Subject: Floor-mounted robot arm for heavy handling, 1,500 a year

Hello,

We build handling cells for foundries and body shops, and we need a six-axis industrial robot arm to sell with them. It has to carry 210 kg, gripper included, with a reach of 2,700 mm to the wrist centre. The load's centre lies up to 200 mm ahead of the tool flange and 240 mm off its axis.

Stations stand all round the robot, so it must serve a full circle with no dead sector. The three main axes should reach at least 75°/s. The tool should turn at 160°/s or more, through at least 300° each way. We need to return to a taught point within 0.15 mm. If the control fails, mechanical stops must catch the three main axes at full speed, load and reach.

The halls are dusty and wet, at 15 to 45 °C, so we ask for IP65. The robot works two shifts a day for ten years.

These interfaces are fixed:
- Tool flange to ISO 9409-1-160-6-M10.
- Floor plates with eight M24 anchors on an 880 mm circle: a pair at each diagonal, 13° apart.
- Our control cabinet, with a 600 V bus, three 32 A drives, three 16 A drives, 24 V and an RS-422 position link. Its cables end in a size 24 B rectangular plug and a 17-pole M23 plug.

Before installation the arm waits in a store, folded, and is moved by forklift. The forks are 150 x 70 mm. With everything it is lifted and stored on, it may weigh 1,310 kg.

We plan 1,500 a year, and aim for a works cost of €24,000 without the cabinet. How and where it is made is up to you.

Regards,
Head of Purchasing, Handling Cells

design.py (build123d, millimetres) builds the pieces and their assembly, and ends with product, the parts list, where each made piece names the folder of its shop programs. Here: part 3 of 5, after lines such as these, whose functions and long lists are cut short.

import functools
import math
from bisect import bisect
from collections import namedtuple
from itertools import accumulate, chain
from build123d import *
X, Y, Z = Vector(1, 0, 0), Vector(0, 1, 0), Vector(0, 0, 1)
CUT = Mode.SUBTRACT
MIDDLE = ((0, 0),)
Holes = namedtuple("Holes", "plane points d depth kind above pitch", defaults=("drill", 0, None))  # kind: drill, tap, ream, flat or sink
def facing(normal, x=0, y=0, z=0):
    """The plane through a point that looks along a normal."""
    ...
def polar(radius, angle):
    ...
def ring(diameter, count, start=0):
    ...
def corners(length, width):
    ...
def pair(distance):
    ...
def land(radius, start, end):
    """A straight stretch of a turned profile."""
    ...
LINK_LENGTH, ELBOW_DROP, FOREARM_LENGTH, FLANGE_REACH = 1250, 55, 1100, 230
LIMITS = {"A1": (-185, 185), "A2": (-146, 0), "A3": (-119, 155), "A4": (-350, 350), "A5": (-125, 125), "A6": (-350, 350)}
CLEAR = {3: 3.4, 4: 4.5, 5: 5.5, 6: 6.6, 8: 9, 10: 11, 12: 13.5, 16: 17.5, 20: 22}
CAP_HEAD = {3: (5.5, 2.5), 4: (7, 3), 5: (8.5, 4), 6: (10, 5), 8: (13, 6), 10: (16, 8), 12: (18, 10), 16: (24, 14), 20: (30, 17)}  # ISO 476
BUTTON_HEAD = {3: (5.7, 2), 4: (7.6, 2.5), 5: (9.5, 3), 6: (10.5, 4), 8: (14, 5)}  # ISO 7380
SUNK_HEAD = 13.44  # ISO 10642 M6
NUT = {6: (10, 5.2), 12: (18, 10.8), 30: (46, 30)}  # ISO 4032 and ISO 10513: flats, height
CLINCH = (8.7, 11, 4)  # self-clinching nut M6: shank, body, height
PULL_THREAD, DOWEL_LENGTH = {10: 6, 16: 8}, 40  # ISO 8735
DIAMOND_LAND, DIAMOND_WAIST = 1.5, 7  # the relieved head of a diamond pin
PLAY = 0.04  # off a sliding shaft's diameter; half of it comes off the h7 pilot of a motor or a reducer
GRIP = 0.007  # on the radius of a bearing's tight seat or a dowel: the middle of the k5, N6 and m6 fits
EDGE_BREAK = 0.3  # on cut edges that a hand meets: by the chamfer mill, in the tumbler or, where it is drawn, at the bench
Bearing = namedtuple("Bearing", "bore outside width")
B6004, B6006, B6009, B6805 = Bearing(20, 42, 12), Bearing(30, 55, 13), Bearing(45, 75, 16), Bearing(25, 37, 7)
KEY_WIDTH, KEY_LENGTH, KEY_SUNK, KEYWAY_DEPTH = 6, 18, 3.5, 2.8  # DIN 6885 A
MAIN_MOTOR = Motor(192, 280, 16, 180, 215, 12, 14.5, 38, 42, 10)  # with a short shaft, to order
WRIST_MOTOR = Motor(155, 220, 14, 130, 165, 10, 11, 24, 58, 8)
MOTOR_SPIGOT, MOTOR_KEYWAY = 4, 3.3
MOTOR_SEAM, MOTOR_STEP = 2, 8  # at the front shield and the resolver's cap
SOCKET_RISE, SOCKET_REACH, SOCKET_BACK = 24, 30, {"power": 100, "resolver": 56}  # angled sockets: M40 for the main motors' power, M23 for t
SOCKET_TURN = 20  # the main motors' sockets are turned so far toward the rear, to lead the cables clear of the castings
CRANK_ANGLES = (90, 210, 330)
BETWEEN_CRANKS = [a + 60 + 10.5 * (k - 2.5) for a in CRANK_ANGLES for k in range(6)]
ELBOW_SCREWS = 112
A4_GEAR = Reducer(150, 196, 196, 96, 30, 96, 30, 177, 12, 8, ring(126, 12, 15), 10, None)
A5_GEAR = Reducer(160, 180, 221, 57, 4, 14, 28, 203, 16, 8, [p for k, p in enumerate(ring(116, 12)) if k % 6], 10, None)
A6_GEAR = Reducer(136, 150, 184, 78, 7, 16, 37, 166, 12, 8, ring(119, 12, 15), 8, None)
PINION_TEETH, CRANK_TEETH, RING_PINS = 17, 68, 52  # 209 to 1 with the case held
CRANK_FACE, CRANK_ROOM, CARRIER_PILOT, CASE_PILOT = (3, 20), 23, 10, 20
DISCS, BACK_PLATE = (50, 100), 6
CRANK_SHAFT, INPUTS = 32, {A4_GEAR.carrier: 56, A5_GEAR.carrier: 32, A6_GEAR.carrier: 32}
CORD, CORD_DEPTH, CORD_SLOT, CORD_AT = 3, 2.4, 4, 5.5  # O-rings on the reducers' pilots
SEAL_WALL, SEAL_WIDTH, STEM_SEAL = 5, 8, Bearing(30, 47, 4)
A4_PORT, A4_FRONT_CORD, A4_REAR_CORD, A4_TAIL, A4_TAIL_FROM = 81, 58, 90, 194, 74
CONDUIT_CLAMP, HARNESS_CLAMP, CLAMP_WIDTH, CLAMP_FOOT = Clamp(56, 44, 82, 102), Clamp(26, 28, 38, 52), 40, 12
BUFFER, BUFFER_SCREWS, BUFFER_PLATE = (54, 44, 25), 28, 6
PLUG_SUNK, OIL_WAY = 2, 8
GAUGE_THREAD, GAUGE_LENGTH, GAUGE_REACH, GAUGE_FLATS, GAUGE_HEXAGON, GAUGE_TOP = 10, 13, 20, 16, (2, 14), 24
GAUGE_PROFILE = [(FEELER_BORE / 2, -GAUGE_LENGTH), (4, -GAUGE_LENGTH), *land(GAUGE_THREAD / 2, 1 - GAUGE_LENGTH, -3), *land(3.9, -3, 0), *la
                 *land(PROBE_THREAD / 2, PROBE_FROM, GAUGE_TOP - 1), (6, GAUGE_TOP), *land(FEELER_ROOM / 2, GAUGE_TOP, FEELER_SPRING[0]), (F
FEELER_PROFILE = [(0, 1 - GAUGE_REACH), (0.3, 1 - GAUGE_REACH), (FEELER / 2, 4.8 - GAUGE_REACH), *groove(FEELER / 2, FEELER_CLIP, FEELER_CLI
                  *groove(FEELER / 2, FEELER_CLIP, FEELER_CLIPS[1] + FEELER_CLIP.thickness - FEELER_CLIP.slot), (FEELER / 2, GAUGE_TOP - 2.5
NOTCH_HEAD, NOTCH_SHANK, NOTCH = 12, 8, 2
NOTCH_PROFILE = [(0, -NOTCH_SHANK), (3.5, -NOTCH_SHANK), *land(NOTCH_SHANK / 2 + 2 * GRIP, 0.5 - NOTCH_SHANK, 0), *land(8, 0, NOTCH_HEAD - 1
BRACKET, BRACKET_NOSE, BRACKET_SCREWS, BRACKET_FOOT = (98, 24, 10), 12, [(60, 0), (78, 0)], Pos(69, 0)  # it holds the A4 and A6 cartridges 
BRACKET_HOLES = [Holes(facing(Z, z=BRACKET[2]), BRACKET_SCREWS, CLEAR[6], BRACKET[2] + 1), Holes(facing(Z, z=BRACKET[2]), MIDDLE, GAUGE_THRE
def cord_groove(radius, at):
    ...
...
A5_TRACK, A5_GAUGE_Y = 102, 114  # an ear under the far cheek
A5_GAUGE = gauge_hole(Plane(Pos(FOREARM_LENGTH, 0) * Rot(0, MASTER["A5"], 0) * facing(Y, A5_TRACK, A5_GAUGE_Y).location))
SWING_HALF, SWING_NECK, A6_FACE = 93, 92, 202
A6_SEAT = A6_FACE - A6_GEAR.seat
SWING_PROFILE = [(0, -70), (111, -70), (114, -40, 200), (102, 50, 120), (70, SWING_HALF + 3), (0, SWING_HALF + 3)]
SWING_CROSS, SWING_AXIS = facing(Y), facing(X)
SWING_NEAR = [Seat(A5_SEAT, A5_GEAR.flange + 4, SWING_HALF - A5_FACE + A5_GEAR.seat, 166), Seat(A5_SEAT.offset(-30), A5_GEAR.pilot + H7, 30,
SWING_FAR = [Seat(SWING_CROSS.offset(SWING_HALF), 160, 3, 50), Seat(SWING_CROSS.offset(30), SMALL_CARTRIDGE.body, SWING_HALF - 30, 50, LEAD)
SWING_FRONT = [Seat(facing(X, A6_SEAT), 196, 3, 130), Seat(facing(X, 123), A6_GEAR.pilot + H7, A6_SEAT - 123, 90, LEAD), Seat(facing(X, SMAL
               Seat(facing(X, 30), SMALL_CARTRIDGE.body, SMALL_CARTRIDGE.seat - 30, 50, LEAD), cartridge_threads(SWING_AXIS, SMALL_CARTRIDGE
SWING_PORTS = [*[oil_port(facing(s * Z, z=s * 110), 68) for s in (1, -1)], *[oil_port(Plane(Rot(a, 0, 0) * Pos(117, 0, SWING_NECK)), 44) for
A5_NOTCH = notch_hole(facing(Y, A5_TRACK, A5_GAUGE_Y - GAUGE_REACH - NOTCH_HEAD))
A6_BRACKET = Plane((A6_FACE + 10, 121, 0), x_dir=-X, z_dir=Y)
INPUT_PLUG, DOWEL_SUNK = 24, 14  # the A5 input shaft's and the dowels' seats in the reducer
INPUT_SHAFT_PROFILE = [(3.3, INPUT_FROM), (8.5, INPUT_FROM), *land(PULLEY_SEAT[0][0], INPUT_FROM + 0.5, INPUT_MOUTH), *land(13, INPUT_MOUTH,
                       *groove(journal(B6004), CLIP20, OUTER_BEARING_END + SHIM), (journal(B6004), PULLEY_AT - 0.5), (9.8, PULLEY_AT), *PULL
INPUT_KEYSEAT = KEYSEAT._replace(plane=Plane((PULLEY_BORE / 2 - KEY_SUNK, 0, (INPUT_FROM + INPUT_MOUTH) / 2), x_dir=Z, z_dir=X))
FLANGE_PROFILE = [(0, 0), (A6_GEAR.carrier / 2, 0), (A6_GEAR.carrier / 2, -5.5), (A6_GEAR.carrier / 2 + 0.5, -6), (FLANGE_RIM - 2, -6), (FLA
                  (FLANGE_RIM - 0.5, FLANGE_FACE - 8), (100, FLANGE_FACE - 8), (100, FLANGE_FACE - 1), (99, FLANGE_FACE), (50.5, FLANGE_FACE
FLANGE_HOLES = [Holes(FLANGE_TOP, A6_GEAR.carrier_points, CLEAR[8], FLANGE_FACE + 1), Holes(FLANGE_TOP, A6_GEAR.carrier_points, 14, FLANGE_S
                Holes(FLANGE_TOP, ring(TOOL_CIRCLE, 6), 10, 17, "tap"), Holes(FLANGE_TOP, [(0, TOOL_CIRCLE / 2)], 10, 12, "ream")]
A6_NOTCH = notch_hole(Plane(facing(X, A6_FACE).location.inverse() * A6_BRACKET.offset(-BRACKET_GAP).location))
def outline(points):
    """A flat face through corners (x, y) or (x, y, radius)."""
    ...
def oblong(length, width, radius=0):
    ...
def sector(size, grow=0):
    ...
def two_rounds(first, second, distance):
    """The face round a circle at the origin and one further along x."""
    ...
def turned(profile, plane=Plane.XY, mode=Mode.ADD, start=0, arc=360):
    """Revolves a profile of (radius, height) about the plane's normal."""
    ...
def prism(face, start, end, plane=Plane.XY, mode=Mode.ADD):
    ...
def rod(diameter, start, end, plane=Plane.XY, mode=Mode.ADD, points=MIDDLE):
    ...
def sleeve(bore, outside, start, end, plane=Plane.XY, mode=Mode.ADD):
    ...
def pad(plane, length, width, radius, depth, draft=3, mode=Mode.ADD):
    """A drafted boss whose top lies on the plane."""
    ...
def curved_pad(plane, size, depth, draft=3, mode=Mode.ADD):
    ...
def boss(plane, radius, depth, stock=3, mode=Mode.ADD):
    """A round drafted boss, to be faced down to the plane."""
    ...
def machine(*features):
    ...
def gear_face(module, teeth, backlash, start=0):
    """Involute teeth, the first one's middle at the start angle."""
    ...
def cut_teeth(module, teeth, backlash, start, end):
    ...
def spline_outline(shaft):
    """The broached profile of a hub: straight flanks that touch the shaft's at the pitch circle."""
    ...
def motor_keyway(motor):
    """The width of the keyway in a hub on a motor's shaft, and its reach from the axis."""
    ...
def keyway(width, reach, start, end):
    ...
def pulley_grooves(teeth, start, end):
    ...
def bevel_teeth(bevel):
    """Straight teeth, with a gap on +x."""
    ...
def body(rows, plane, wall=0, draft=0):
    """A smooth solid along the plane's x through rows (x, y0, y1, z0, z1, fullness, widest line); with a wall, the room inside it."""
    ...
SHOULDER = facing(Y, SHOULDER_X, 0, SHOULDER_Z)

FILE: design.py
@functools.cache
def column_casting():
    with BuildPart() as shell:
        add(body(COLUMN_ROWS, Plane.ZX))
        for x, _ in pair(FORK_BOLTS):
            pad(Plane(FAR_FORK.location * Pos(x, 0, 3)), 54, 54, 12, 165)
        with BuildPart(mode=CUT):
            add(body(COLUMN_ROWS, Plane.ZX, COLUMN_WALL + 2))
            rod(TUNNEL + 2 * COLUMN_WALL, -300, 300, facing(Y, TUNNEL_AT[0], 0, TUNNEL_AT[1]), CUT)
        turned([(0, 4), (16, 4), (20, -30), (0, -30)], COLUMN_POST)
        prism(outline(WELL_OUTLINE), A1_MOTOR_Z, 1000, mode=CUT)
    with BuildPart() as part:
        turned([(0, PLATE_Z + 1), (PLATE_RADIUS, PLATE_Z + 1), (PLATE_RADIUS - 1, PLATE_TOP, 5), (0, PLATE_TOP)])
        turned([(0, PLATE_Z - 4), (244, PLATE_Z - 4), (246, PLATE_Z + 2), (0, PLATE_Z + 2)])
        with BuildPart():
            turned(SKIRT_PROFILE, start=197, arc=90)
            prism(outline(SKIRT_RAMP), 0, 500, Plane.XZ, Mode.INTERSECT)
        turned(TUB_PROFILE, start=199, arc=152)
        turned(DOME_PROFILE)
        add(shell.part)
        prism(outline(RIB_OUTLINE), -RIB_Y[1], -RIB_Y[0], Plane.XZ)
        turned(SHOULDER_PROFILE, SHOULDER)
        # cradle and lugs of the counterbalancer
        prism(outline(CRADLE), *CRADLE_X, Plane.YZ)
        prism(outline(OUTER_LUG), LUG_GAP - BALANCER_Y, LUG_GAP + LUG + 3 - BALANCER_Y, Plane.XZ)
        prism(outline(INNER_LUG), -LUG_GAP - LUG - BALANCER_Y, -LUG_GAP - BALANCER_Y, Plane.XZ)
        # end stops of A2
        prism(Pos(0, 12) * oblong(60, 50, 6), 0, 30, BACK_STOP)
        prism(outline([(-11, 29), (36, 29), (36, 96)]), -12, 12, Plane(BACK_STOP.location * Plane.YZ.location))
        prism(Pos(0, 17) * oblong(64, 62, 6), -30, 0, FRONT_BUFFER)
        # bed of the A1 stop's lug, and the gauges' seats
        curved_pad(STRIKER.offset(3), STRIKER_BED, 6)
        curved_pad(facing(Z, z=PLATE_TOP + 22), STRIKER_BACKING, 24)
        boss(facing(-Z, *A1_GAUGE_AT, PLATE_Z), 12, 3, COLUMN_FACE.height)
        prism(Rot(0, 0, 180) * two_rounds(16, 26, 20), -A2_EAR + 1, 3, A2_GAUGE[1].plane)
        # bosses for the harness
        boss(COLUMN_EARTH.plane, 10, 4)
        pad(LOOP_CLAMP, HARNESS_CLAMP.screws + 18, CLAMP_WIDTH + 2, 10, 7)
        for plane, depth in zip(COLUMN_CLAMPS, (9, 30)):
            pad(plane, CONDUIT_CLAMP.screws + 18, CLAMP_WIDTH + 2, 10, depth)
        pad(SLOT_PAD.plane.offset(3), SLOT_COVER[0], SLOT_COVER[1] - 8, 8, 4)
        # cored rooms
        turned(DOME_ROOM, mode=CUT)
        turned(SHOULDER_ROOM, SHOULDER, CUT)
        rod(TUNNEL, -150, 205, facing(Y, TUNNEL_AT[0], 0, TUNNEL_AT[1]), CUT)
        with BuildSketch(Plane.XY.offset(PLATE_Z - 1)):
            with BuildLine():
                middle = CenterArc((0, 0), SLOT_RADIUS, SLOT_ANGLES[0], SLOT_ANGLES[1] - SLOT_ANGLES[0])
            SlotArc(middle, SLOT_WIDTH)
        extrude(amount=PLATE + 2, mode=CUT)
        prism(oblong(SLOT_WIDTH - 10, 110), -PLATE - 1, 5, SLOT_PAD.plane, CUT)
    return part.part

def make_column():
    with BuildPart() as part:
        add(column_casting())
        machine(PLATE_DRAINS, COLUMN_FACE, COLUMN_PILOT, COLUMN_CASE_HOLES)
        prism(sector(STRIKER_BED, 2), 0, 4, STRIKER, CUT)
        machine(STRIKER_THREADS, STRIKER_SOCKETS, clamp_holes(LOOP_CLAMP, HARNESS_CLAMP))
        machine(A1_MOTOR_FACE, *A1_MOTOR_SEAT, A1_MOTOR_HOLES, *A1_FILLER, SLOT_PAD, SLOT_HOLES, *A1_GAUGE)
        machine(*map(clamp_holes, COLUMN_CLAMPS), earth_face(COLUMN_EARTH), COLUMN_EARTH)
        machine(SHOULDER_FACE, SHOULDER_PILOT, SHOULDER_HOLES, A2_MOTOR_FACE, *A2_MOTOR_SEAT, A2_MOTOR_HOLES, *A2_GAUGE, *post_hole(COLUMN_POST))
        machine(*FORK_FACES, *FORK_HOLES, INNER_LUG_FACE, *TRUNNION_BORES, *TRUNNION_LOCKS, buffer_holes(FRONT_BUFFER))
    return part.part


@functools.cache
def stop_lug_casting():
    grow = (STRIKER_REACH - STRIKER_NECK) * math.tan(math.radians(1.2))
    with BuildPart() as part:
        curved_pad(STRIKER_HOLES[0].plane, STRIKER_FOOT, STRIKER_FOOT_THICK + 5, 1.5)
        loft([Pos(0, 0, STRIKER_FOOT_THICK) * sector(STRIKER_ROOT), Pos(0, 0, STRIKER_NECK) * sector(STRIKER_TIP, grow), Pos(0, 0, STRIKER_REACH) * sector(STRIKER_TIP)], ruled=True)
        fillet(part.faces().filter_by(Plane.XY).sort_by(Axis.Z)[1].inner_wires()[0].edges(), 2)
    return part.part


def make_stop_lug():
    with BuildPart() as part:
        add(stop_lug_casting())
        split(bisect_by=Plane.XY)
        machine(*STRIKER_HOLES, STRIKER_DOWELS)
    return part.part


def outward(points):
    """An outline of (along, depth) on the link arm's side view."""
    return outline([(p[0], -p[1], *p[2:]) for p in points])


def cover_depth(x):
    return COVER_CENTRE[1] + math.sqrt(COVER_RADIUS ** 2 - (x - COVER_CENTRE[0]) ** 2)


def beyond_cover(start, end, sunk=0):
    """All that lies outside the cover's arc, or an arc sunk under it."""
    a, b, c = (Vector(x, sunk - cover_depth(x)) for x in (start, (start + end) / 2, end))
    return Face(Wire([Edge.make_three_point_arc(a, b, c), *Wire.make_polygon([c, (end, -520), (start, -520), a], close=False).edges()]))


HUB, HEAD = facing(-Y), facing(-Y, LINK_LENGTH)


@functools.cache
def link_form():
    """The link arm's outside, before its cores."""
    with BuildPart() as part:
        add(body(LINK_ROWS, Plane.XZ))
        turned(HEAD_PROFILE, HEAD)
        prism(outward(SCOOP_LIP), -300, 300, mode=CUT)
        prism(outward(LOWER_SCOOP), SCOOP_LIP_FROM, 300, mode=CUT)
        prism(outward(UPPER_SCOOP), -300, 300, mode=CUT)
        prism(beyond_cover(150, 1050), -300, 300, mode=CUT)
        turned(HUB_PROFILE, HUB, start=180)
        for at, (length, width, depth) in DRESS_PADS:
            pad(facing(Z * at[2], at[0], at[1], at[2] + math.copysign(depth / 2, at[2])), length, width, 14, depth, 6)
    return part.part


@functools.cache
def link_room():
    with BuildPart() as part:
        add(body(LINK_ROWS, Plane.XZ, LINK_WALL))
        prism(outward(LINK_HOLLOW), -300, 300, mode=Mode.INTERSECT)
        rod(432, 0, 239, HUB, CUT)
        rod(330, 0, 400, HEAD, CUT)
        rod(368, 0, A3_FACE, HEAD, CUT)
        rod(36, -22, 10, A2_NOTCH[1].plane, CUT)
        prism(beyond_cover(100, 1150, TROUGH_DEPTH + 10), -TROUGH_WIDTH / 2 - 20, TROUGH_WIDTH / 2 + 20, mode=CUT)
        prism(beyond_cover(100, 1150, TROUGH_DEPTH - 10), -300, 300, mode=CUT)
    return part.part


@functools.cache
def link_casting():
    with BuildPart() as part:
        add(link_form())
        pad(BACK_BUFFER, BUFFER[0] + 8, BUFFER[1], 6, 60, 1.5)
        prism(oblong(56, 46, 6), -18, 40, Plane(FRONT_LUG))
        prism(outline(A3_EAR), -16, 16, Plane.YZ.offset(A3_GAUGE[1].plane.origin.X))
        for holes in DRESS_HOLES:
            boss(holes.plane, DRESS_BOSS, 32, 0)
        # heel: the fork for the counterbalancer's eye
        inner_cheek, outer_cheek = (-BALANCER_Y + s * HEEL_GAP / 2 for s in (-1, 1))
        turned([(0, HUB_FACE - 10), (46, HUB_FACE - 10), (38, inner_cheek), (0, inner_cheek)], facing(-Y, EYE_AT[0], 0, EYE_AT[1]))
        with BuildPart() as cheek:
            prism(outline(HEEL_OUTLINE), outer_cheek, HEEL_FACE, HUB)
            fillet(cheek.faces().sort_by(Axis.Y)[0].edges(), 10)
        prism(outline(HEEL_BRIDGE), HUB_FACE - 10, outer_cheek + 4, HUB)
        # cored rooms
        turned(HUB_ROOM, HUB, CUT)
        turned(HEAD_ROOM, HEAD, CUT)
        turned(HEAD_RELIEF, HEAD, CUT)
        add(link_room(), mode=CUT)
        prism(outline(BRIDGE_ROOM), HUB_FACE, HEEL_FACE - LINK_WALL, HUB, CUT)
        prism(beyond_cover(160, 1130, TROUGH_DEPTH), -TROUGH_WIDTH / 2, TROUGH_WIDTH / 2, mode=CUT)
        for floor, mouth in TROUGH_MOUTHS.items():
            prism(outline(mouth), floor, COVER_CROWN[1], HUB, CUT)
        for x in CORE_WINDOWS:
            prism(Pos(x, 0) * oblong(90, 50, 24), 310, 430, HUB, CUT)
    return part.part


def make_link_arm():
    with BuildPart() as part:
        add(link_casting())
        machine(HUB_FACE_SEAT, HUB_PILOT, HUB_HOLES, HEAD_FACE, HEAD_PILOT, HEAD_HOLES, *A2_NOTCH)
        machine(HEAD_FLOOR, HEEL_SPOT, HEEL_BORE, HEEL_HOLE, *LINK_CLAMP_PADS, *map(clamp_holes, LINK_CLAMPS), *A3_GAUGE, earth_face(LINK_EARTH))
        machine(LINK_DRAINS, HUB_PLUGS, HEAD_PLUGS, LINK_EARTH, *COVER_HOLES, *DRESS_HOLES, *RAIL_HOLES, buffer_holes(BACK_BUFFER))
    return part.part


def stop_outline(wall, grow=0):
    """The V of the elbow's buffer lug, about its own middle line; it grows on its outside and at its tips."""
    along, across = Vector(*polar(1, STOP_SPREAD)), Vector(*polar(1, STOP_SPREAD - 90))
    sine = math.sin(math.radians(STOP_SPREAD))
    tip = X * STOP_APEX + along * (STOP_LEG + grow)
    arm = [tip - across * grow, tip + across * wall]
    return outline([(STOP_APEX - grow / sine, 0, 30), *[(p.X, p.Y, 5) for p in arm], (STOP_APEX + wall / sine, 0, 26), *[(p.X, -p.Y, 5) for p in arm[::-1]]])


@functools.cache
def forearm_form():
    with BuildPart() as part:
        add(body(ARM_ROWS, Plane.XZ, draft=1.5))
        turned([(0, -150), (154, -150, 6), (160, -80), (163, 0), (0, 0)], ELBOW)
        turned([(0, 0), (172, 0), (168, ELBOW_SEAT + 4), (0, ELBOW_SEAT + 4)], ELBOW)
        lug = Plane(ELBOW.location * Rot(0, 0, STOP_ANGLE))
        with BuildPart():
            loft([lug * stop_outline(STOP_ROOT_WALL, STOP_FLARE), lug.offset(STOP_ROOT) * stop_outline(STOP_ROOT_WALL), lug.offset(STOP_END + 3) * stop_outline(STOP_WALL)], ruled=True)
            prism(outline(STOP_FAIRING), -100, 100, Plane(lug.location * Pos(STOP_APEX, 0) * Rot(0, 0, STOP_SPREAD) * Rot(90, 0, 0)), CUT)
        boss(A3_NOTCH[1].plane, 14, 62)
        pad(Plane(A3_NOTCH[1].plane.location * Pos(-18, 0, -30)), 36, 18, 4, 32)
        pad(bracket_seat(A4_BRACKET)[0].plane.offset(3), 34, BRACKET[1] + 2, 6, 8)
    return part.part


@functools.cache
def forearm_room():
    back = facing(X, ARM_BACK)
    with BuildPart() as part:
        add(body(ARM_ROWS, Plane.XZ, ARM_WALL, 1.5))
        prism(oblong(400, 700), BELT_ROOM[1], ARM_FRONT - ARM_BACK - 70, back, Mode.INTERSECT)
        turned(GEAR_DRUM, ELBOW, CUT)
        turned(MOTOR_DRUM, ELBOW, CUT)
        pad(STOP_BED, *STOP_BED_SIZE, 45, CUT)
        prism(outline(STOP_RIB), *STOP_RIB_X, Plane.YZ, CUT)
        prism(oblong(400, 150), BULKHEAD[0] - 1, BULKHEAD[1], back, CUT)
        rod(91, BULKHEAD[0] - 3, BULKHEAD[1] + 2, back)
        prism(oblong(*BELT_ROOM[2:], 40), BELT_ROOM[0], BELT_ROOM[1] + 2, back)
        for plane in WRIST_MOTORS.values():
            rod(WRIST_MOTOR.pilot - 8, -BELT_ROOM[1] - 1, 20, plane)
        rod(A4_GEAR.pilot - 8, -72, 20, ARM_FRONT_FACE.plane)
        turned(MOTOR_DRUM_ROOM, ELBOW)
    return part.part


@functools.cache
def forearm_casting():
    with BuildPart() as part:
        add(forearm_form())
        add(forearm_room(), mode=CUT)
        turned(GEAR_DRUM_ROOM, ELBOW, CUT)
    return part.part


def make_forearm():
    with BuildPart() as part:
        add(forearm_casting())
        machine(ELBOW_FACE, ELBOW_PILOT, ELBOW_HOLES, STEADY_FACE, STEADY_BORE, STEADY_HOLE, HOLDER_FACE, HOLDER_HOLES, *A3_NOTCH)
        machine(STEADY_KEEPERS)
        machine(A3_MOTOR_FACE, A3_MOTOR_BORE, A3_MOTOR_HOLES, ARM_EARTH, *bracket_seat(A4_BRACKET), *chain(*BELT_PORTS), *[hole for plane in ARM_POSTS for hole in post_hole(plane)][1:])
        machine(ARM_BACK_FACE, *WRIST_MOTOR_BORES, *WRIST_MOTOR_HOLES, BULKHEAD_FACE, BULKHEAD_BORE, BULKHEAD_HOLES)
        machine(ARM_FRONT_FACE, ARM_FRONT_BORE, ARM_TAIL_BORE, ARM_FRONT_HOLES, *map(buffer_holes, ELBOW_BUFFERS), *chain(*A4_PORTS))
    return part.part


def throat_outline():
    """The gap of the wrist's fork, seen along A5."""
    lean = math.radians(180 - LIMITS["A5"][1])
    x = lambda z: -(THROAT + z * math.cos(lean)) / math.sin(lean)
    return outline([(x(0), 0, 20), (x(130), 130), (140, 130), (140, -130), (x(130), -130)])


def wrist_room():
    with BuildPart() as part:
        turned(GEAR_ROOM, WRIST_INPUT)
        rod(LARGE_CARTRIDGE.body - 8, 0, 130, A5_CROSS)
        rod(SMALL_CARTRIDGE.body - 8, 0, 130, A6_CROSS)
    return part.part


@functools.cache
def wrist_casting():
    with BuildPart() as part:
        loft([A5_CROSS.offset(y) * two_rounds(rear, front, WRIST_BELT_SPAN) for y, rear, front in WRIST_SECTIONS])
        turned(NECK_PROFILE, facing(X))
        for y, z in ring(FLUTE_CIRCLE, len(WRIST_POINTS), 180 / len(WRIST_POINTS)):
            turned(FLUTE_PROFILE, facing(X, 0, y, z), CUT)
        pad(facing(-Z, FOREARM_LENGTH, A5_GAUGE_Y - 9, -A5_TRACK - 15), 30, 22, 4, 40)
        prism(throat_outline(), -FORK_GAP, FORK_GAP, A5_PIVOT, CUT)
        rod(CHEEK_BOSS, A5_FACE - 2, FORK_GAP + 1, A5_PIVOT)
        add(wrist_room(), mode=CUT)
    return part.part


def make_wrist_body():
    with BuildPart() as part:
        add(wrist_casting())
        machine(*WRIST_SIDES, *CROSS_SEATS[0], *CROSS_SEATS[1], *LID_THREADS, *ROLLER_THREADS)
        rod(CHEEK_BOSS + 2, A5_FACE - 3, A5_FACE, A5_PIVOT, CUT)
        machine(*CHEEK_HOLES, CHEEK_DOWELS, INPUT_BEARING_SEAT, *CHEEK_BORES, *A5_GAUGE, *A4_NOTCH)
        machine(NECK_FACE, NECK_PILOT, NECK_COLLAR, NECK_BORE, NECK_HOLES, *chain(*WRIST_PLUGS), *BUMPER_HOLES)
    return part.part


def swing_room():
    with BuildPart() as part:
        turned([(0, -100), *land(109, -100, -70), *land(87, -70, -40), *land(27, -40, -31), *land(44, -31, 32), *land(27, 32, 100), (0, 100)], SWING_CROSS, start=180)
        turned([(0, 0), *land(26, 0, 96), *land(47, 96, 126), *land(72, 126, 170), (0, 170)], SWING_AXIS)
    return part.part


@functools.cache
def swing_casting():
    with BuildPart() as part:
        turned(SWING_PROFILE, SWING_CROSS, start=180)
        turned([(0, 20), (70, 20), (SWING_NECK, 50, 30), (SWING_NECK, A6_SEAT + 3), (0, A6_SEAT + 3)], SWING_AXIS)
        pad(bracket_seat(A6_BRACKET)[0].plane.offset(3), 34, BRACKET[1] + 2, 6, 36)
        add(swing_room(), mode=CUT)
    return part.part


def make_swing_frame():
    with BuildPart() as part:
        add(swing_casting())
        machine(*SWING_NEAR, *SWING_FAR, *SWING_FRONT, *A5_NOTCH, *bracket_seat(A6_BRACKET), *chain(*SWING_PORTS))
    return part.part


def lid_shape(wall, start):
    slope = math.tan(math.radians(LID_DRAFT))
    with BuildPart() as part:
        loft([Pos(0, 0, z) * two_rounds(*(r - wall - z * slope for r in LID_RADII), WRIST_BELT_SPAN) for z in (start, LID_HEIGHT - wall)], ruled=True)
        fillet(part.faces().sort_by(Axis.Z)[-1].edges(), LID_EDGE - wall)
    return part.part


@functools.cache
def wrist_cover_casting():
    with BuildPart() as room:
        add(lid_shape(LID_WALL, -3))
        for x, y in LID_POINTS:
            turned([(0, -4), (LID_BOSS + 1, -4), (LID_BOSS + 3, LID_HEIGHT), (0, LID_HEIGHT)], facing(Z, x, y), CUT)
    with BuildPart() as part:
        add(lid_shape(0, -2))
        add(room.part, mode=CUT)
    return part.part


def make_wrist_cover():
    with BuildPart() as part:
        add(wrist_cover_casting())
        split(bisect_by=Plane.XY)
        machine(*LID_HOLES)
    return part.part


HOOD_HOLES = Holes(facing(Z, z=HOOD[2]), pair(HOOD_SCREWS), CLEAR[6], HOOD_WALL + 2)


def hood_shape(wall, start):
    slope = math.tan(math.radians(HOOD_DRAFT))
    with BuildPart() as part:
        loft([Pos(0, 0, z) * oblong(HOOD[0] - 2 * (wall + z * slope), HOOD[1] - 2 * (wall + z * slope), HOOD_CORNER - wall) for z in (start, HOOD[2] - wall)], ruled=True)
        fillet(part.faces().sort_by(Axis.Z)[-1].edges(), 7 - wall)
    return part.part


@functools.cache
def hood_casting():
    with BuildPart() as part:
        add(hood_shape(0, -2))
        add(hood_shape(HOOD_WALL, -3), mode=CUT)
    return part.part


def make_box_hood():
    with BuildPart() as part:
        add(hood_casting())
        split(bisect_by=Plane.XY)
        machine(HOOD_HOLES)
    return part.part


def barrel_outline(grow=0):
    width, side, height, ridge = BARREL_SECTION
    quarter = [(width / 2 + grow, side / 2 + grow / 2), (ridge / 2 + grow / 2, height / 2 + grow)]
    half = quarter + [(-x, y) for x, y in quarter[::-1]]
    return outline([(s * x, s * y, 16) for s in (1, -1) for x, y in half])


@functools.cache
def balancer_head_casting():
    with BuildPart() as part:
        loft([Pos(0, 0, HEAD_BACK) * barrel_outline(-3), *[Pos(0, 0, BARREL_FROM + z) * barrel_outline(HEAD_GROWTH - inset) for z, inset in ((-8, 1), (3, 1.4))]], ruled=True)
        fillet(part.faces().sort_by(Axis.Z)[0].edges(), 6)
        for face in TRUNNION_FACES:
            turned([(0, 3), (38, 3), (44, -14), (0, -14)], face.plane)
        turned(BALANCER_ROOM, mode=CUT)
        for face in TRUNNION_FACES:
            turned([(0, -14), (62, -14), (38, -TRUNNION_WALL, 6), (0, -TRUNNION_WALL)], face.plane)
    return part.part

def make_balancer_head():
    with BuildPart() as part:
        add(balancer_head_casting())
        machine(BALANCER_HEAD_FACE, BALANCER_HEAD_HOLES, *TRUNNION_FACES, *TRUNNION_SEATS, BALANCER_VENT)
        machine(*TRUNNION_WINDOWS)
    return part.part


@functools.cache
def balancer_cap_casting():
    with BuildPart() as part:
        loft([Pos(0, 0, -3) * barrel_outline(3), Pos(0, 0, CAP_THICK + 3) * barrel_outline(0)], ruled=True)
        turned([(58, CAP_THICK + 4), (61, 28, 4), (105, 28, 4), (108, CAP_THICK + 4)], mode=CUT)
    return part.part


def make_balancer_cap():
    with BuildPart() as part:
        add(balancer_cap_casting())
        prism(oblong(400, 400), 0, CAP_THICK, mode=Mode.INTERSECT)
        machine(CAP_RECESS, CAP_BORE, CAP_THREADS, CAP_WINDOWS, CAP_HOLES)
    return part.part


# ================================================================ sheet, sections and timber


def make_skid():
    with BuildPart() as part:
        Box(SKID_LENGTH, SKID, SKID, align=(Align.CENTER, Align.CENTER, Align.MAX))
        machine(SKID_HOLES)
    return part.part


def make_base_guard():
    low, high = Vector(*GUARD_LOW), Vector(*GUARD_HIGH)
    out = Vector(*polar(GUARD_SHEET, GUARD_SLOPE))
    with BuildPart() as part:
        turned([(p.X, p.Y) for p in (low, low + out, high + out, high)], start=-GUARD_ARC / 2, arc=GUARD_ARC)
        for holes in GUARD_HOLES[:len(GUARD_SCREW_ANGLES)]:
            rod(GUARD_HOLE, -1, 3, holes.plane, CUT)
    return part.part


def make_loop_guide():
    half, soffit = LOOP_GUIDE_ARCH
    with BuildPart() as part:
        sleeve(2 * LOOP_GUIDE, 2 * (LOOP_GUIDE + GUARD_SHEET), TROUGH_FLOOR, LOOP_GUIDE_TOP)
        turned([*land(LOOP_GUIDE - 5, soffit, 0), *land(LOOP_GUIDE + 5, 0, soffit)], mode=CUT, start=180 - half, arc=2 * half)
        rod(DRAIN_WINDOW, 0, 100, DRAIN_MOUTH, CUT)
    return part.part


def make_guide_foot():
    with BuildPart() as part:
        prism(sector(GUIDE_FOOT), 0, GUIDE_FOOT_THICK)
        rod(GUARD_HOLE, 0, GUIDE_FOOT_THICK, mode=CUT, points=[(GUIDE_FOOT.radius, 0)])
    return part.part


BOX_ROUNDS = [*[(p, CLEAR[6]) for p in BOX_POINTS], (GROMMET_AT, GROMMET_HOLE), (X31_AT, X31_HOLE)]
BOX_OUTSIDE = facing(Z)
shifted = lambda at, points: [(at[0] + x, at[1] + y) for x, y in points]
HOOD_STUDS = Holes(BOX_OUTSIDE, shifted(HOOD_AT, pair(HOOD_SCREWS)), 6, BOX_SHEET + 1)
X30_HOLES = Holes(BOX_OUTSIDE, shifted(X30_AT, X30_SCREWS), CLEAR[4], BOX_SHEET + 1)
X31_THREADS = Holes(BOX_OUTSIDE, shifted(X31_AT, X31_SCREWS), 3, BOX_SHEET + 2, "tap")
STANDOFF_HOLES = Holes(BOX_OUTSIDE, shifted(BOARD_AT, BOARD_HOLES), STANDOFF, BOX_SHEET + 1)
EARTH_STUD, EARTH_NUT = (Holes(BOX_OUTSIDE, [at], d, BOX_SHEET + 1) for at, d in zip(EARTH_POINTS, (6, CLINCH[0])))
BOX_DRILLINGS = [HOOD_STUDS, EARTH_STUD, EARTH_NUT, X30_HOLES, X31_THREADS, STANDOFF_HOLES]
# Each flange: a point on the plate's edge, the way out there, and its outline from that point (along the edge, depth)
BOX_FLANGES = [((0, BOX_ABOVE), 90, BOX_TOP), ((BOX_HALF, 0), 0, [(v, d) for d, v in BOX_SIDE]), ((-BOX_HALF, 0), 180, [(-v, d) for d, v in BOX_SIDE])]


def make_junction_box():
    with BuildPart() as part:
        prism(outline(BOX_PLATE), -BOX_SHEET, 0)
        chamfer(part.edges().filter_by(Axis.X).group_by(Axis.Y)[0], EDGE_BREAK)
        for edge, way, points in BOX_FLANGES:
            bend = Pos(*edge, -BOX_SHEET - BOX_BEND) * Rot(0, 0, way)
            first, last = (f(along for along, _ in points) for f in (min, max))
            root = Plane.YZ * outline([(first, BOX_BEND), (last, BOX_BEND), (last, BOX_BEND + BOX_SHEET), (first, BOX_BEND + BOX_SHEET)])
            revolve(bend * root, Axis.Y.located(bend), 90)
            with BuildPart() as flange:
                prism(outline([(along, -depth) for along, depth in points]), BOX_BEND, BOX_BEND + BOX_SHEET, Plane(bend * Plane.YZ.location))
                chamfer(flange.faces().sort_by(SortBy.AREA)[-2:].edges().sort_by(Axis.Z)[:-2], EDGE_BREAK)
        for at, d in BOX_ROUNDS:
            rod(d, -BOX_SHEET, 0, mode=CUT, points=[at])
        prism(Pos(*X30_AT) * oblong(*X30_CUTOUT), -BOX_SHEET, 0, mode=CUT)
        machine(*BOX_DRILLINGS)
    return part.part


def make_hood_gasket():
    with BuildPart() as part:
        with BuildSketch():
            RectangleRounded(HOOD[0], HOOD[1], HOOD_CORNER)
            RectangleRounded(HOOD[0] - 14, HOOD[1] - 14, HOOD_CORNER - 7, mode=CUT)
        extrude(amount=HOOD_GASKET)
    return part.part


def make_cover_gasket():
    with BuildPart() as part:
        with BuildSketch():
            add(two_rounds(*LID_RADII, WRIST_BELT_SPAN))
            add(two_rounds(*(r - 6 for r in LID_RADII), WRIST_BELT_SPAN), mode=CUT)
            with Locations(*LID_POINTS):
                Circle(LID_BOSS)
                Circle(CLEAR[5] / 2, mode=CUT)
        extrude(amount=LID_GASKET)
    return part.part


def make_resolver_board():
    with BuildPart() as part:
        with BuildSketch():
            Rectangle(*BOARD[:2])
            with Locations(*BOARD_HOLES):
                Circle(1.6, mode=CUT)
        extrude(amount=BOARD[2])
    return part.part


def make_slot_cover():
    with BuildPart() as part:
        with BuildSketch():
            RectangleRounded(*SLOT_COVER[:2], 8)
            with Locations(*SLOT_HOLES.points):
                Circle(CLEAR[6] / 2, mode=CUT)
        extrude(amount=SLOT_COVER[2])
    return part.part


def make_stop_dog():
    with BuildPart() as part:
        prism(sector(DOG_SHOE), -DOG_DEPTH, -DOG_PLAY)
    return part.part


def make_stop_pad():
    with BuildPart() as part:
        rod(PAD, -2 * PAD_HALF, 2 * PAD_HALF)
        prism(outline([(-PAD_RADIUS, 0), (PAD_RADIUS, -2 * PAD_HALF), (PAD_RADIUS, 2 * PAD_HALF)]), -PAD, PAD, Plane.XZ, Mode.INTERSECT)
    return part.part


def make_dog_cover():
    with BuildPart() as part:
        prism(sector(DOG_COVER), 0, DOG_COVER_THICK)
        machine(DOG_COVER_HOLES)
    return part.part


def bracket_outline():
    return Pos(BRACKET[0] / 2 - BRACKET_NOSE, 0) * oblong(*BRACKET[:2], 8)


def make_gauge_bracket():
    with BuildPart() as part:
        prism(bracket_outline(), 0, BRACKET[2])
        machine(*BRACKET_HOLES)
    return part.part


def make_fork_tube():
    length, width, height = FORK
    with BuildPart() as part:
        with BuildSketch(Plane.YZ):
            RectangleRounded(width, height, FORK_CORNER)
            RectangleRounded(width - 2 * FORK_WALL, height - 2 * FORK_WALL, FORK_CORNER - FORK_WALL, mode=CUT)
        extrude(amount=length / 2, both=True)
        chamfer(part.faces().filter_by(Axis.X).edges(), EDGE_BREAK)
    return part.part


def make_fork_plate():
    with BuildPart() as part:
        with BuildSketch():
            with Locations((0, FORK_PLATE_RISE)):
                RectangleRounded(*FORK_PLATE[:2], 15)
            with Locations(*pair(FORK_BOLTS)):
                Circle(CLEAR[20] / 2, mode=CUT)
        extrude(amount=FORK_PLATE[2])
    return part.part


def make_cable_cover():
    with BuildPart() as part:
        turned(shifted((COVER_RADIUS + COVER_SHEET / 2, 0), corners(COVER_SHEET, COVER_WIDTH)), facing(Z, COVER_CENTRE[0], -COVER_CENTRE[1]),
               start=COVER_ENDS[0] - 90, arc=COVER_ENDS[1] - COVER_ENDS[0])
        chamfer(part.faces().sort_by(SortBy.AREA)[-2:].edges(), EDGE_BREAK)
        for holes in COVER_HOLES:
            for across, _ in pair(COVER_WIDTH):
                prism(Pos(across, 0) * oblong(*COVER_NOTCH, COVER_NOTCH[1] / 2), -1, COVER_SHEET + 1, holes.plane, CUT)
    return part.part


RAIL_BORES = [kind for holes in RAIL_HOLES for kind in (Holes(holes.plane.offset(RAIL[1]), MIDDLE, CLEAR[8], RAIL[1] + 1), Holes(holes.plane.offset(RAIL[1]), MIDDLE, 15, RAIL_SUNK, "flat"))]


def make_washer_plate():
    angles = BETWEEN_CRANKS[6:12]
    with BuildPart() as part:
        with BuildSketch():
            with BuildLine():
                middle = CenterArc((0, 0), ELBOW_SCREWS, angles[0], angles[-1] - angles[0])
            SlotArc(middle, WASHER_PLATE[0])
            with Locations([polar(ELBOW_SCREWS, a) for a in angles]):
                Circle(CLEAR[12] / 2, mode=CUT)
        extrude(amount=WASHER_PLATE[1])
    return part.part


def make_cam_rail():
    with BuildPart() as part:
        turned(shifted((HUB_RADIUS + RAIL[1] / 2, -RAIL_Y), corners(RAIL[1], RAIL[0])), HUB, start=RAIL_ANGLES[0], arc=RAIL_ANGLES[1] - RAIL_ANGLES[0])
        machine(*RAIL_BORES)
    return part.part


# ================================================================ counterbalancer


def make_balancer_barrel():
    with BuildPart() as part:
        with BuildSketch():
            add(barrel_outline())
            Circle(BARREL_BORE / 2, mode=CUT)
            with Locations(*TIE_POINTS):
                Circle(7, mode=CUT)
        extrude(amount=BARREL_TO - BARREL_FROM)
    return part.part


def lathed(profile, *features):
    with BuildPart() as part:
        turned(profile)
        if features:
            machine(*features)
    return part.part


def make_balancer_gland():
    with BuildPart() as part:
        turned(GLAND_PROFILE)
        rod(*ROD_SEAL_GROOVE, mode=CUT)
        machine(GLAND_HOLES, ACCUMULATOR_PORTS, SERVICE_PORTS)
        for way in GLAND_WAYS:
            machine(way)
    return part.part


def make_balancer_cylinder():
    return lathed(CYLINDER_PROFILE)


def make_piston_rod():
    with BuildPart() as part:
        turned(ROD_PROFILE)
        prism(Face(Wire.make_circle(ROD_FLATS), [hexagon(ROD_FLATS).outer_wire()]), *ROD_HEXAGON, mode=CUT)
    return part.part


def make_piston():
    return lathed(PISTON_PROFILE)


def make_eye_pin():
    return lathed(EYE_PIN_PROFILE)


def make_eye_spacer():
    return lathed(EYE_SPACER_PROFILE)


def make_trunnion_pin():
    return lathed(TRUNNION_PROFILE, *TRUNNION_GREASE)


def make_gauge_cartridge():
    with BuildPart() as part:
        turned(GAUGE_PROFILE)
        prism(Face(Wire.make_circle(GAUGE_FLATS), [hexagon(GAUGE_FLATS).outer_wire()]), *GAUGE_HEXAGON, mode=CUT)
    return part.part


def make_feeler_pin():
    return lathed(FEELER_PROFILE)


def make_notch_stud():
    with BuildPart() as part:
        turned(NOTCH_PROFILE)
        prism(outline([(0, NOTCH_HEAD - NOTCH), (2 * NOTCH, NOTCH_HEAD + NOTCH), (-2 * NOTCH, NOTCH_HEAD + NOTCH)]), -10, 10, Plane.YZ, CUT)
    return part.part


def eye_outline():
    with BuildSketch() as sketch:
        Circle(EYE_OUTSIDE / 2)
        Rectangle(EYE_NECK, EYE_SHANK, align=(Align.MAX, Align.CENTER))
        fillet(sketch.vertices().filter_by_position(Axis.X, -EYE_OUTSIDE / 2, 0), 12)
    return sketch.face()


def make_rod_eye():
    with BuildPart() as part:
        prism(eye_outline(), -EYE_WIDTH / 2, EYE_WIDTH / 2)
        machine(EYE_BORE, EYE_MOUTH, EYE_RELIEF, EYE_HOLE, EYE_LOCK, *EYE_GREASE)
    return part.part


# ================================================================ pinions, pulleys, shafts and mitre gears


def pinion_teeth(pinion):
    return pinion.reach - CRANK_ROOM + 1, pinion.reach - 1.5


def pinion_profile(pinion):
    first, last = pinion_teeth(pinion)
    bore, tip, neck = MAIN_MOTOR.shaft / 2, pinion.module * (PINION_TEETH / 2 + 1), pinion.module * (PINION_TEETH / 2 - 1.25) - 0.2
    hub_end = min(PINION_BORE + 12, first - HOB_RUN_OUT)
    stem = [(pinion.stem / 2, hub_end), (pinion.stem / 2, first - HOB_RUN_OUT - 2)] if first - hub_end > 20 else []
    return [(bore, 6.5), (bore + 0.5, 6), (30, 6), (31, 7), (31, hub_end - 2), (29, hub_end), *stem, (neck, first - HOB_RUN_OUT), (neck, first), (tip, first), (tip, last - 1), (tip - 1, last), (0, last),
            (0, PINION_BORE), (bore, PINION_BORE)]


def input_pinion(pinion):
    first, last = pinion_teeth(pinion)
    with BuildPart() as part:
        turned(pinion_profile(pinion))
        cut_teeth(pinion.module, PINION_TEETH, BACKLASH, first - 1, last + 1)
        rod(*PINION_RELIEF, mode=CUT)
        keyway(*motor_keyway(MAIN_MOTOR), 0, PINION_RELIEF.start)
        machine(PINION_SCREW)
    return part.part


def make_a1_pinion():
    return input_pinion(A1_PINION)


def make_a2_pinion():
    return input_pinion(A2_PINION)


def make_a3_pinion():
    return input_pinion(A3_PINION)


def broached(shaft, end):
    prism(outline(spline_outline(shaft)), end - HUB_SPLINE, end + 1, mode=CUT)


def make_motor_pulley():
    with BuildPart() as part:
        turned(MOTOR_PULLEY_PROFILE)
        pulley_grooves(ARM_PULLEY_TEETH, -1, PULLEY_WIDTH + 1)
        keyway(*motor_keyway(WRIST_MOTOR), 0, MOTOR_PULLEY_LENGTH)
        machine(MOTOR_PULLEY_SCREW)
    return part.part


def make_a4_pulley():
    with BuildPart() as part:
        turned(A4_PULLEY_PROFILE)
        pulley_grooves(ARM_PULLEY_TEETH, A4_BELT_AT - 1, A4_BELT_AT + PULLEY_WIDTH + 1)
        broached(A4_SHAFT, A4_HUB_END)
    return part.part


def make_a5_pulley():
    with BuildPart() as part:
        turned(A5_PULLEY_PROFILE)
        pulley_grooves(ARM_PULLEY_TEETH, A5_BELT_AT - 1, A5_BELT_AT + PULLEY_WIDTH + 1)
        broached(A5_SHAFT, A5_HUB_END)
    return part.part


def make_pulley_flange():
    return plain_ring(*RIM)


def make_a6_coupling():
    with BuildPart() as part:
        turned(COUPLING_PROFILE)
        rod(*COUPLING_RELIEF, mode=CUT)
        keyway(*motor_keyway(WRIST_MOTOR), 0, COUPLING_RELIEF.start)
        broached(A6_SHAFT, COUPLING_END)
        machine(COUPLING_SCREW)
    return part.part


def tube_length(shaft):
    return shaft.front - shaft.back - 2 * (COLLAR + END_FLOAT)


def tube_mouths(shaft):
    return [Holes(end, MIDDLE, shaft.mouth, SPIGOT + 2) for end in (facing(-Z), facing(Z, z=tube_length(shaft)))]


def drive_tube(shaft, outside, *features):
    return lathed([*land(shaft.outside / 2 - shaft.wall, tube_length(shaft), 0), *land(outside / 2, 0, tube_length(shaft))], *features)


def spline_end(shaft):
    with BuildPart() as part:
        turned(spline_end_profile(shaft))
        cut_teeth(shaft.module, shaft.teeth, SPLINE_PLAY, SPLINE_NECK - 1, SPLINE_NECK + SPLINE + 1)
    return part.part


def make_a4_tube():
    return drive_tube(A4_SHAFT, A4_SHAFT.outside)


def make_a5_tube():
    return drive_tube(A5_SHAFT, A5_SHAFT.outside, *tube_mouths(A5_SHAFT), *STEADY_FEEDS)


def make_a6_tube():
    return drive_tube(A6_SHAFT, A6_GROUND, *tube_mouths(A6_SHAFT))


def make_a4_spline_end():
    return spline_end(A4_SHAFT)


def make_a5_spline_end():
    return spline_end(A5_SHAFT)


def make_a6_spline_end():
    return spline_end(A6_SHAFT)


def bevel_shaft(bevel):
    return lathed(bevel_shaft_profile(bevel), bevel_keyseat(bevel), KEYSEAT, END_HOLE)


def make_small_bevel_shaft():
    return bevel_shaft(SMALL_BEVEL)


def make_large_bevel_shaft():
    return bevel_shaft(LARGE_BEVEL)


def make_small_bevel_hub():
    with BuildPart() as part:
        turned(SMALL_HUB_PROFILE)
        rod(*SMALL_HUB_RELIEF, mode=CUT)
        broached(A6_SHAFT, SMALL_HUB_END)
        machine(bevel_keyseat(SMALL_BEVEL))
    return part.part


def make_large_bevel_hub():
    with BuildPart() as part:
        turned(LARGE_HUB_PROFILE)
        broached(A5_SHAFT, LARGE_HUB_END)
        machine(bevel_keyseat(LARGE_BEVEL, LARGE_BORE))
    return part.part


def make_a5_input_shaft():
    return lathed(INPUT_SHAFT_PROFILE, KEYSEAT, INPUT_KEYSEAT)

def make_wrist_pulley():
    with BuildPart() as part:
        turned(WRIST_PULLEY_PROFILE)
        pulley_grooves(WRIST_PULLEY_TEETH, -1, FLANGED_WIDTH + 1)
        keyway(KEY_WIDTH, PULLEY_BORE / 2 + KEYWAY_DEPTH, 0, FLANGED_WIDTH)
    return part.part


def make_belt_guide():
    with BuildPart() as part:
        sleeve(PULLEY_BORE + 0.2, GUIDE_DISC, 0, GUIDE)
        keyway(KEY_WIDTH + 0.4, PULLEY_BORE / 2 + KEYWAY_DEPTH + 0.2, 0, GUIDE)
    return part.part


def make_small_cartridge():
    return lathed(cartridge_profile(SMALL_CARTRIDGE), *cartridge_holes(SMALL_CARTRIDGE))


def make_large_cartridge():
    return lathed(cartridge_profile(LARGE_CARTRIDGE), *cartridge_holes(LARGE_CARTRIDGE))


def make_input_sleeve():
    return lathed(SLEEVE_PROFILE)


def make_wrist_housing():
    return lathed(HOUSING_PROFILE, *HOUSING_HOLES, HOUSING_THREADS)


def make_tool_flange():
    return lathed(FLANGE_PROFILE, *FLANGE_HOLES, *A6_NOTCH)


# ================================================================ bought parts


def hexagon(across_flats):
    return outline(ring(across_flats / math.cos(math.radians(30)), 6))


def shank(d, length):
    return [(0, -length), (d / 2 - 0.6, -length), (d / 2, 0.6 - length), (d / 2, 0)]


@functools.cache
def cap_screw(d, length):
    head, key = CAP_HEAD[d]
    with BuildPart() as part:
        turned([*shank(d, length), (head / 2, 0), (head / 2, 0.9 * d), (head / 2 - 0.09 * d, d), (0, d)])
        prism(hexagon(key), 0.45 * d, d, mode=CUT)
    return part.part


@functools.cache
def button_screw(d, length):
    head, key = BUTTON_HEAD[d]
    with BuildPart() as part:
        turned([*shank(d, length), (head / 2, 0), (head / 2, 0.08 * d), (0.36 * head, 0.55 * d, 0.4 * d), (0, 0.55 * d)])
        prism(hexagon(key), 0.22 * d, d, mode=CUT)
    return part.part


def sunk_screw(d, length):
    with BuildPart() as part:
        turned([*shank(d, length)[:-1], (d / 2, (d - SUNK_HEAD) / 2), (SUNK_HEAD / 2, 0), (0, 0)])
        prism(hexagon(BUTTON_HEAD[d][1]), -0.4 * d, 0, mode=CUT)
    return part.part


def hex_bolt(d, length):
    with BuildPart() as part:
        turned([*shank(d, length), (0, 0)])
        prism(hexagon(1.5 * d), 0, 0.625 * d)
    return part.part


def hex_nut(d):
    with BuildPart() as part:
        prism(hexagon(NUT[d][0]), 0, NUT[d][1])
        rod(d, 0, d, mode=CUT)
    return part.part


def clinch_nut(d):
    neck, outside, height = CLINCH
    return lathed([*land(neck / 2, -0.9, 0), *land(outside / 2, 0, height), *land(d / 2, height, -0.9)])


def pillar():
    with BuildPart() as part:
        prism(hexagon(10), 0, PILLAR)
        for start in (0, PILLAR - STUD):
            rod(6, start, start + STUD, mode=CUT)
    return part.part


def set_screw(d, length):
    with BuildPart() as part:
        turned([*shank(d, length), (0, 0)])
        prism(hexagon(d / 2), -d / 2, 0, mode=CUT)
    return part.part


def plain_ring(bore, outside, height):
    with BuildPart() as part:
        sleeve(bore, outside, 0, height)
    return part.part


def dowel(d, length):
    """ISO 8735, with the puller's thread in its upper end."""
    puller, r = PULL_THREAD[d], d / 2 + GRIP
    return lathed([(0, 0), (0.4 * d, 0), *land(r, d / 10, length - d / 20), (0.45 * d, length), *land(puller / 2, length, length - 1.5 * puller), (0, length - 1.5 * puller)])


def diamond_pin(d, length, head):
    """A pull dowel whose lower end bears on two lands only, and so leaves its hole free along x."""
    half = [(DIAMOND_LAND / 2, -d / 2), (DIAMOND_WAIST / 2, 0), (DIAMOND_LAND / 2, d / 2)]
    with BuildPart() as part:
        add(dowel(d, length))
        with BuildSketch():
            Circle(d)
            Polygon(*half, *[(-x, -y) for x, y in half], align=None, mode=CUT)
        extrude(amount=head, mode=CUT)
        sleeve(d - PLAY, 2 * d, 0, head, mode=CUT)
    return part.part


def parallel_key(length):
    with BuildPart() as part:
        prism(oblong(length, KEY_WIDTH, KEY_WIDTH / 2), 0, KEY_WIDTH)
    return part.part


def circlip(clip):
    with BuildPart() as part:
        turned([(clip.groove / 2, 0), (clip.outside / 2, 0), (clip.outside / 2, clip.thickness), (clip.groove / 2, clip.thickness)], start=12, arc=336)
    return part.part


def race(bearing, play=0):
    """The inner ring's outside, with its raceway."""
    depth, w = (bearing.outside - bearing.bore) / 2, bearing.width
    r = bearing.bore / 2 + 0.32 * depth + play
    return [*land(r, 10 * play, 0.3 * w), *land(r - 0.1 * depth, 0.4 * w, 0.6 * w), *land(r, 0.7 * w, w - 10 * play)]


def inner_ring(bearing):
    r, w = bearing.bore / 2, bearing.width
    return lathed([*race(bearing), (r + 0.3, w), *land(r, w - 0.3, 0.3), (r + 0.3, 0)])


def outer_ring(bearing):
    """With its balls and seals, which stand back from the faces."""
    shoulder, r, w = (0.7 * bearing.outside + 0.3 * bearing.bore) / 2, bearing.outside / 2, bearing.width
    return lathed([*land(shoulder, 0.3, 0), (r - 0.3, 0), *land(r, 0.3, w - 0.3), (r - 0.3, w), *land(shoulder, w, w - 0.3), *race(bearing, 0.03)[::-1]])


def o_ring(bore, cord):
    with BuildPart() as part:
        Torus((bore + cord) / 2, cord / 2)
    return part.part


def mitre_gear(bevel, bore=B6004.bore):
    rim, front, r = bevel_rim(bevel), bevel_front(bevel), bore / 2
    with BuildPart() as part:
        turned([(r, front), *land(r + 5, front, rim[0][1]), *rim, *land(r + 7, rim[-1][1], front + BEVEL_LENGTH), (r, front + BEVEL_LENGTH)])
        bevel_teeth(bevel)
        keyway(KEY_WIDTH, r + KEYWAY_DEPTH, 0, bevel.seat)
    return part.part


def motor_sockets(motor):
    """The mouth of each socket: turned sideways on the main motors, and forward on the wrist motors."""
    height = motor.square / 2 + SOCKET_RISE
    if motor == WRIST_MOTOR:
        return {kind: facing(-Z, x, height, motor.length - SOCKET_BACK["resolver"] - SOCKET_REACH) for kind, (x, _) in zip(SOCKET_BACK, pair(44))}
    return {kind: Plane(Pos(0, height, motor.length - back) * Rot(0, -SOCKET_TURN, 0) * facing(X, SOCKET_REACH).location) for kind, back in SOCKET_BACK.items()}


def socket_size(motor, kind):
    return 40 if (motor, kind) == (MAIN_MOTOR, "power") else 23


def motor_bays(motor):
    """Where stator, brake and resolver lie along the motor."""
    return (36, motor.length - 84), (motor.length - 72, motor.length - 48), (motor.length - 26, motor.length - 8)


def motor_bearing(motor):
    return Bearing(motor.shaft + 6, motor.shaft + 38, 16)


def motor_housing(motor):
    """z from the mounting face toward the rear."""
    square, rear, bearing = motor.square, motor.length - 34, motor_bearing(motor)
    with BuildPart() as part:
        prism(oblong(square, square, 12), 0, rear)
        loft([Pos(0, 0, rear) * oblong(square - MOTOR_STEP, square - MOTOR_STEP, 12), Pos(0, 0, motor.length) * oblong(0.66 * square, 0.66 * square, 28)], ruled=True)
        rod(motor.pilot - PLAY / 2, -MOTOR_SPIGOT, 0)
        for z in (motor.flange + 14, rear - MOTOR_SEAM):
            prism(Face(Wire.make_circle(square), [oblong(square - MOTOR_SEAM, square - MOTOR_SEAM).outer_wire()]), z, z + MOTOR_SEAM, mode=CUT)
        channel = CAP_HEAD[motor.screw][0] + 8
        extrude([Rot(0, 0, a) * Pos(motor.circle / 2 + 30 - channel / 2, 0, motor.flange) * oblong(60, channel, channel / 2) for a in DIAGONALS], motor.length, dir=Z, mode=CUT)
        for at in ring(motor.circle, 4, 45):
            prism(Pos(*at) * oblong(motor.hole + 2 * BELT_SHIFT * (motor == WRIST_MOTOR), motor.hole, motor.hole / 2), -1, motor.flange, mode=CUT)
        for kind, mouth in motor_sockets(motor).items():
            foot, size = facing(Y, *(mouth.offset(-SOCKET_REACH).origin - Y * SOCKET_RISE)), socket_size(motor, kind)
            prism(oblong(size + 6, size + 6, 4), 0, 4, foot)
            rod(size + 1, 0, SOCKET_RISE, foot)
            rod(size + 3, -SOCKET_REACH - size / 2 - 4, 0, mouth)
        turned([(0, -MOTOR_SPIGOT), (bearing.bore / 2 + 1, -MOTOR_SPIGOT), (bearing.bore / 2 + 1, 4), (bearing.outside / 2, 4), (bearing.outside / 2, 20), (square / 2 - 14, 20),
                (square / 2 - 14, motor.length - 48), (bearing.outside / 2, motor.length - 48), (bearing.outside / 2, motor.length - 32), (26, motor.length - 32), (26, motor.length - 8), (0, motor.length - 8)], mode=CUT)
    return part.part


def motor_stator(motor):
    (first, last), bore, outside = motor_bays(motor)[0], motor.square / 4 + 0.5, motor.square / 2 - 14
    return lathed([(bore, first), (bore + 3, first), (bore + 3, first - 12, 4), (outside - 6, first - 12, 4), (outside - 6, first), (outside, first),
                   (outside, last), (outside - 6, last), (outside - 6, last + 10, 4), (bore + 3, last + 10, 4), (bore + 3, last), (bore, last)])


def motor_rotor(motor):
    (first, last), neck, r = motor_bays(motor)[0], (motor_bearing(motor).bore - PLAY) / 2, (motor.shaft - PLAY / 2) / 2
    with BuildPart() as part:
        turned([(0, -motor.shaft_length), (r - 1, -motor.shaft_length), (r, 1 - motor.shaft_length), (r, 0), (neck, 0), (neck, 20.05), (neck + 4, 20.05), (neck + 4, first), (motor.square / 4, first),
                (motor.square / 4, last), (neck + 4, last), (neck + 4, motor.length - 48.05), (neck, motor.length - 48.05), (neck, motor.length - 30), (8, motor.length - 30), (8, motor.length - 9), (0, motor.length - 9)])
        prism(oblong(motor.key - PLAY, motor.shaft_length - 14, motor.key / 2 - PLAY), 0, r + 3, facing(X, z=-motor.shaft_length / 2 - 3))
    return part.part


def motor_brake(motor):
    with BuildPart() as part:
        sleeve(motor_bearing(motor).bore + 8.2, motor.square - 44, *motor_bays(motor)[1])
    return part.part


def motor_resolver(motor):
    with BuildPart() as part:
        sleeve(16.4, 52, *motor_bays(motor)[2])
    return part.part


def raceway(gear, play):
    """Where case and carrier interlock: the pin ring with the rims of the cycloid discs, which reach in to the cranks, or the output bearing."""
    radius = gear.carrier / 2 + play
    if gear.module:
        inner = math.hypot(*crank_points(gear)[0]) + CRANK_SHAFT / 2 + 6.5 + play
        return [(radius, DISCS[0] + play), *land(inner, DISCS[0] + play, DISCS[1] - play), (radius, DISCS[1] - play)]
    middle = (gear.nose + SEAL_WIDTH + gear.length) / 2
    return [(radius, middle - 12), *land(radius + 4, middle - 8, middle + 8), (radius, middle + 12)]


def case_cords(gear):
    """The diameter and the place of each O-ring on a reducer's case."""
    return [(gear.pilot, A4_FRONT_CORD), (A4_TAIL, A4_REAR_CORD)] if gear == A4_GEAR else [(gear.pilot, gear.seat + CORD_AT)]


def reducer_case(gear):
    bore, pilot, flange, seal = gear.carrier / 2 + 0.04, (gear.pilot - PLAY / 2) / 2, gear.flange / 2, gear.carrier / 2 + SEAL_WALL
    sunk_screws = gear in (A5_GEAR, A6_GEAR)
    front = [(flange, gear.nose)] if sunk_screws else [(pilot, gear.nose), (pilot, gear.head), (flange, gear.head)]
    outside, back = [*front, (flange, gear.seat), (pilot, gear.seat), *cord_groove(pilot, gear.seat + CORD_AT)], [(bore, gear.length)]
    tail = (case_cords(gear)[-1][0] - PLAY / 2) / 2
    if gear == A4_GEAR:
        outside = [(pilot, gear.nose), *cord_groove(pilot, A4_FRONT_CORD), (pilot, A4_TAIL_FROM - 1), (tail, A4_TAIL_FROM), *cord_groove(tail, A4_REAR_CORD)]
        back = [*land(seal, gear.length, gear.length - SEAL_WIDTH), (bore, gear.length - SEAL_WIDTH)]
    if gear == A5_GEAR:
        back = [*land(INPUTS[gear.carrier] / 2 + 0.03, gear.length, gear.length - BACK_PLATE), (bore, gear.length - BACK_PLATE)]
    with BuildPart() as part:
        turned([(seal, gear.nose), *outside, (tail, gear.length - 1), (tail - 1, gear.length), *back, *raceway(gear, 0.04)[::-1],
                (bore, gear.nose + SEAL_WIDTH), (seal, gear.nose + SEAL_WIDTH)])
        rod(CLEAR[gear.case_screw], *sorted((gear.head, gear.seat)), mode=CUT, points=case_points(gear))
        if sunk_screws:
            rod(14, 0, gear.head, mode=CUT, points=case_points(gear))
        # oil ways
        if gear == A4_GEAR:
            rod(6, -flange, flange, facing(Y, z=A4_PORT), CUT)
        if gear == A5_GEAR:
            rod(OIL_WAY, gear.length - BACK_PLATE, gear.length, mode=CUT, points=ring(45, 4))
    return part.part


def input_seal(gear):
    return Bearing(INPUTS[gear.carrier], INPUTS[gear.carrier] + 2 * SEAL_WALL, SEAL_WIDTH - 1)


def crank_points(gear):
    return [polar(gear.module * (PINION_TEETH + CRANK_TEETH) / 2, a) for a in CRANK_ANGLES]


def reducer_carrier(gear):
    r, bore = (gear.carrier - PLAY / 2) / 2, 34 if gear.module else INPUTS[gear.carrier] / 2 + 0.03
    grooved = cord_groove(r, CORD_AT - 1) if gear.module else []
    length = gear.length - (BACK_PLATE + 1 if gear == A5_GEAR else 0)
    with BuildPart() as part:
        turned([(bore, 0), (r - 0.5, 0), (r, 0.5), *grooved, *raceway(gear, -PLAY / 4), (r, length), (bore, length)])
        if gear == A4_GEAR:
            rod(CLEAR[gear.carrier_screw], 0, gear.length, mode=CUT, points=gear.carrier_points)
        else:
            rod(gear.carrier_screw, 0, 2 * gear.carrier_screw, mode=CUT, points=gear.carrier_points)
        if gear == A5_GEAR:
            rod(CHEEK_DOWELS.d, 0, DOWEL_SUNK, mode=CUT, points=CHEEK_DOWELS.points)
        if gear.module:
            rod(gear.module * (CRANK_TEETH + 4), 0, CRANK_ROOM, mode=CUT, points=crank_points(gear))
            rod(CRANK_SHAFT + 0.06, 0, gear.length, mode=CUT, points=crank_points(gear))
            rod(CRANK_SHAFT + 14, DISCS[0] - 0.05, DISCS[1] + 0.05, mode=CUT, points=crank_points(gear))
        else:
            rod(2 * bore + 12, 19.95, 44.05, mode=CUT)
            for start in (0, gear.length - SEAL_WIDTH)[:1 + (gear == A4_GEAR)]:
                rod(input_seal(gear).outside, start, start + SEAL_WIDTH, mode=CUT)
    return part.part


def reducer_crank(gear):
    with BuildPart() as part:
        prism(gear_face(gear.module, CRANK_TEETH, BACKLASH), *CRANK_FACE)
        rod(CRANK_SHAFT, CRANK_FACE[1], gear.length - 2)
        for s, z in zip((1, -1), DISCS):
            rod(CRANK_SHAFT + 8, *sorted((z, sum(DISCS) / 2)), points=[(2 * s, 0)])
    return part.part
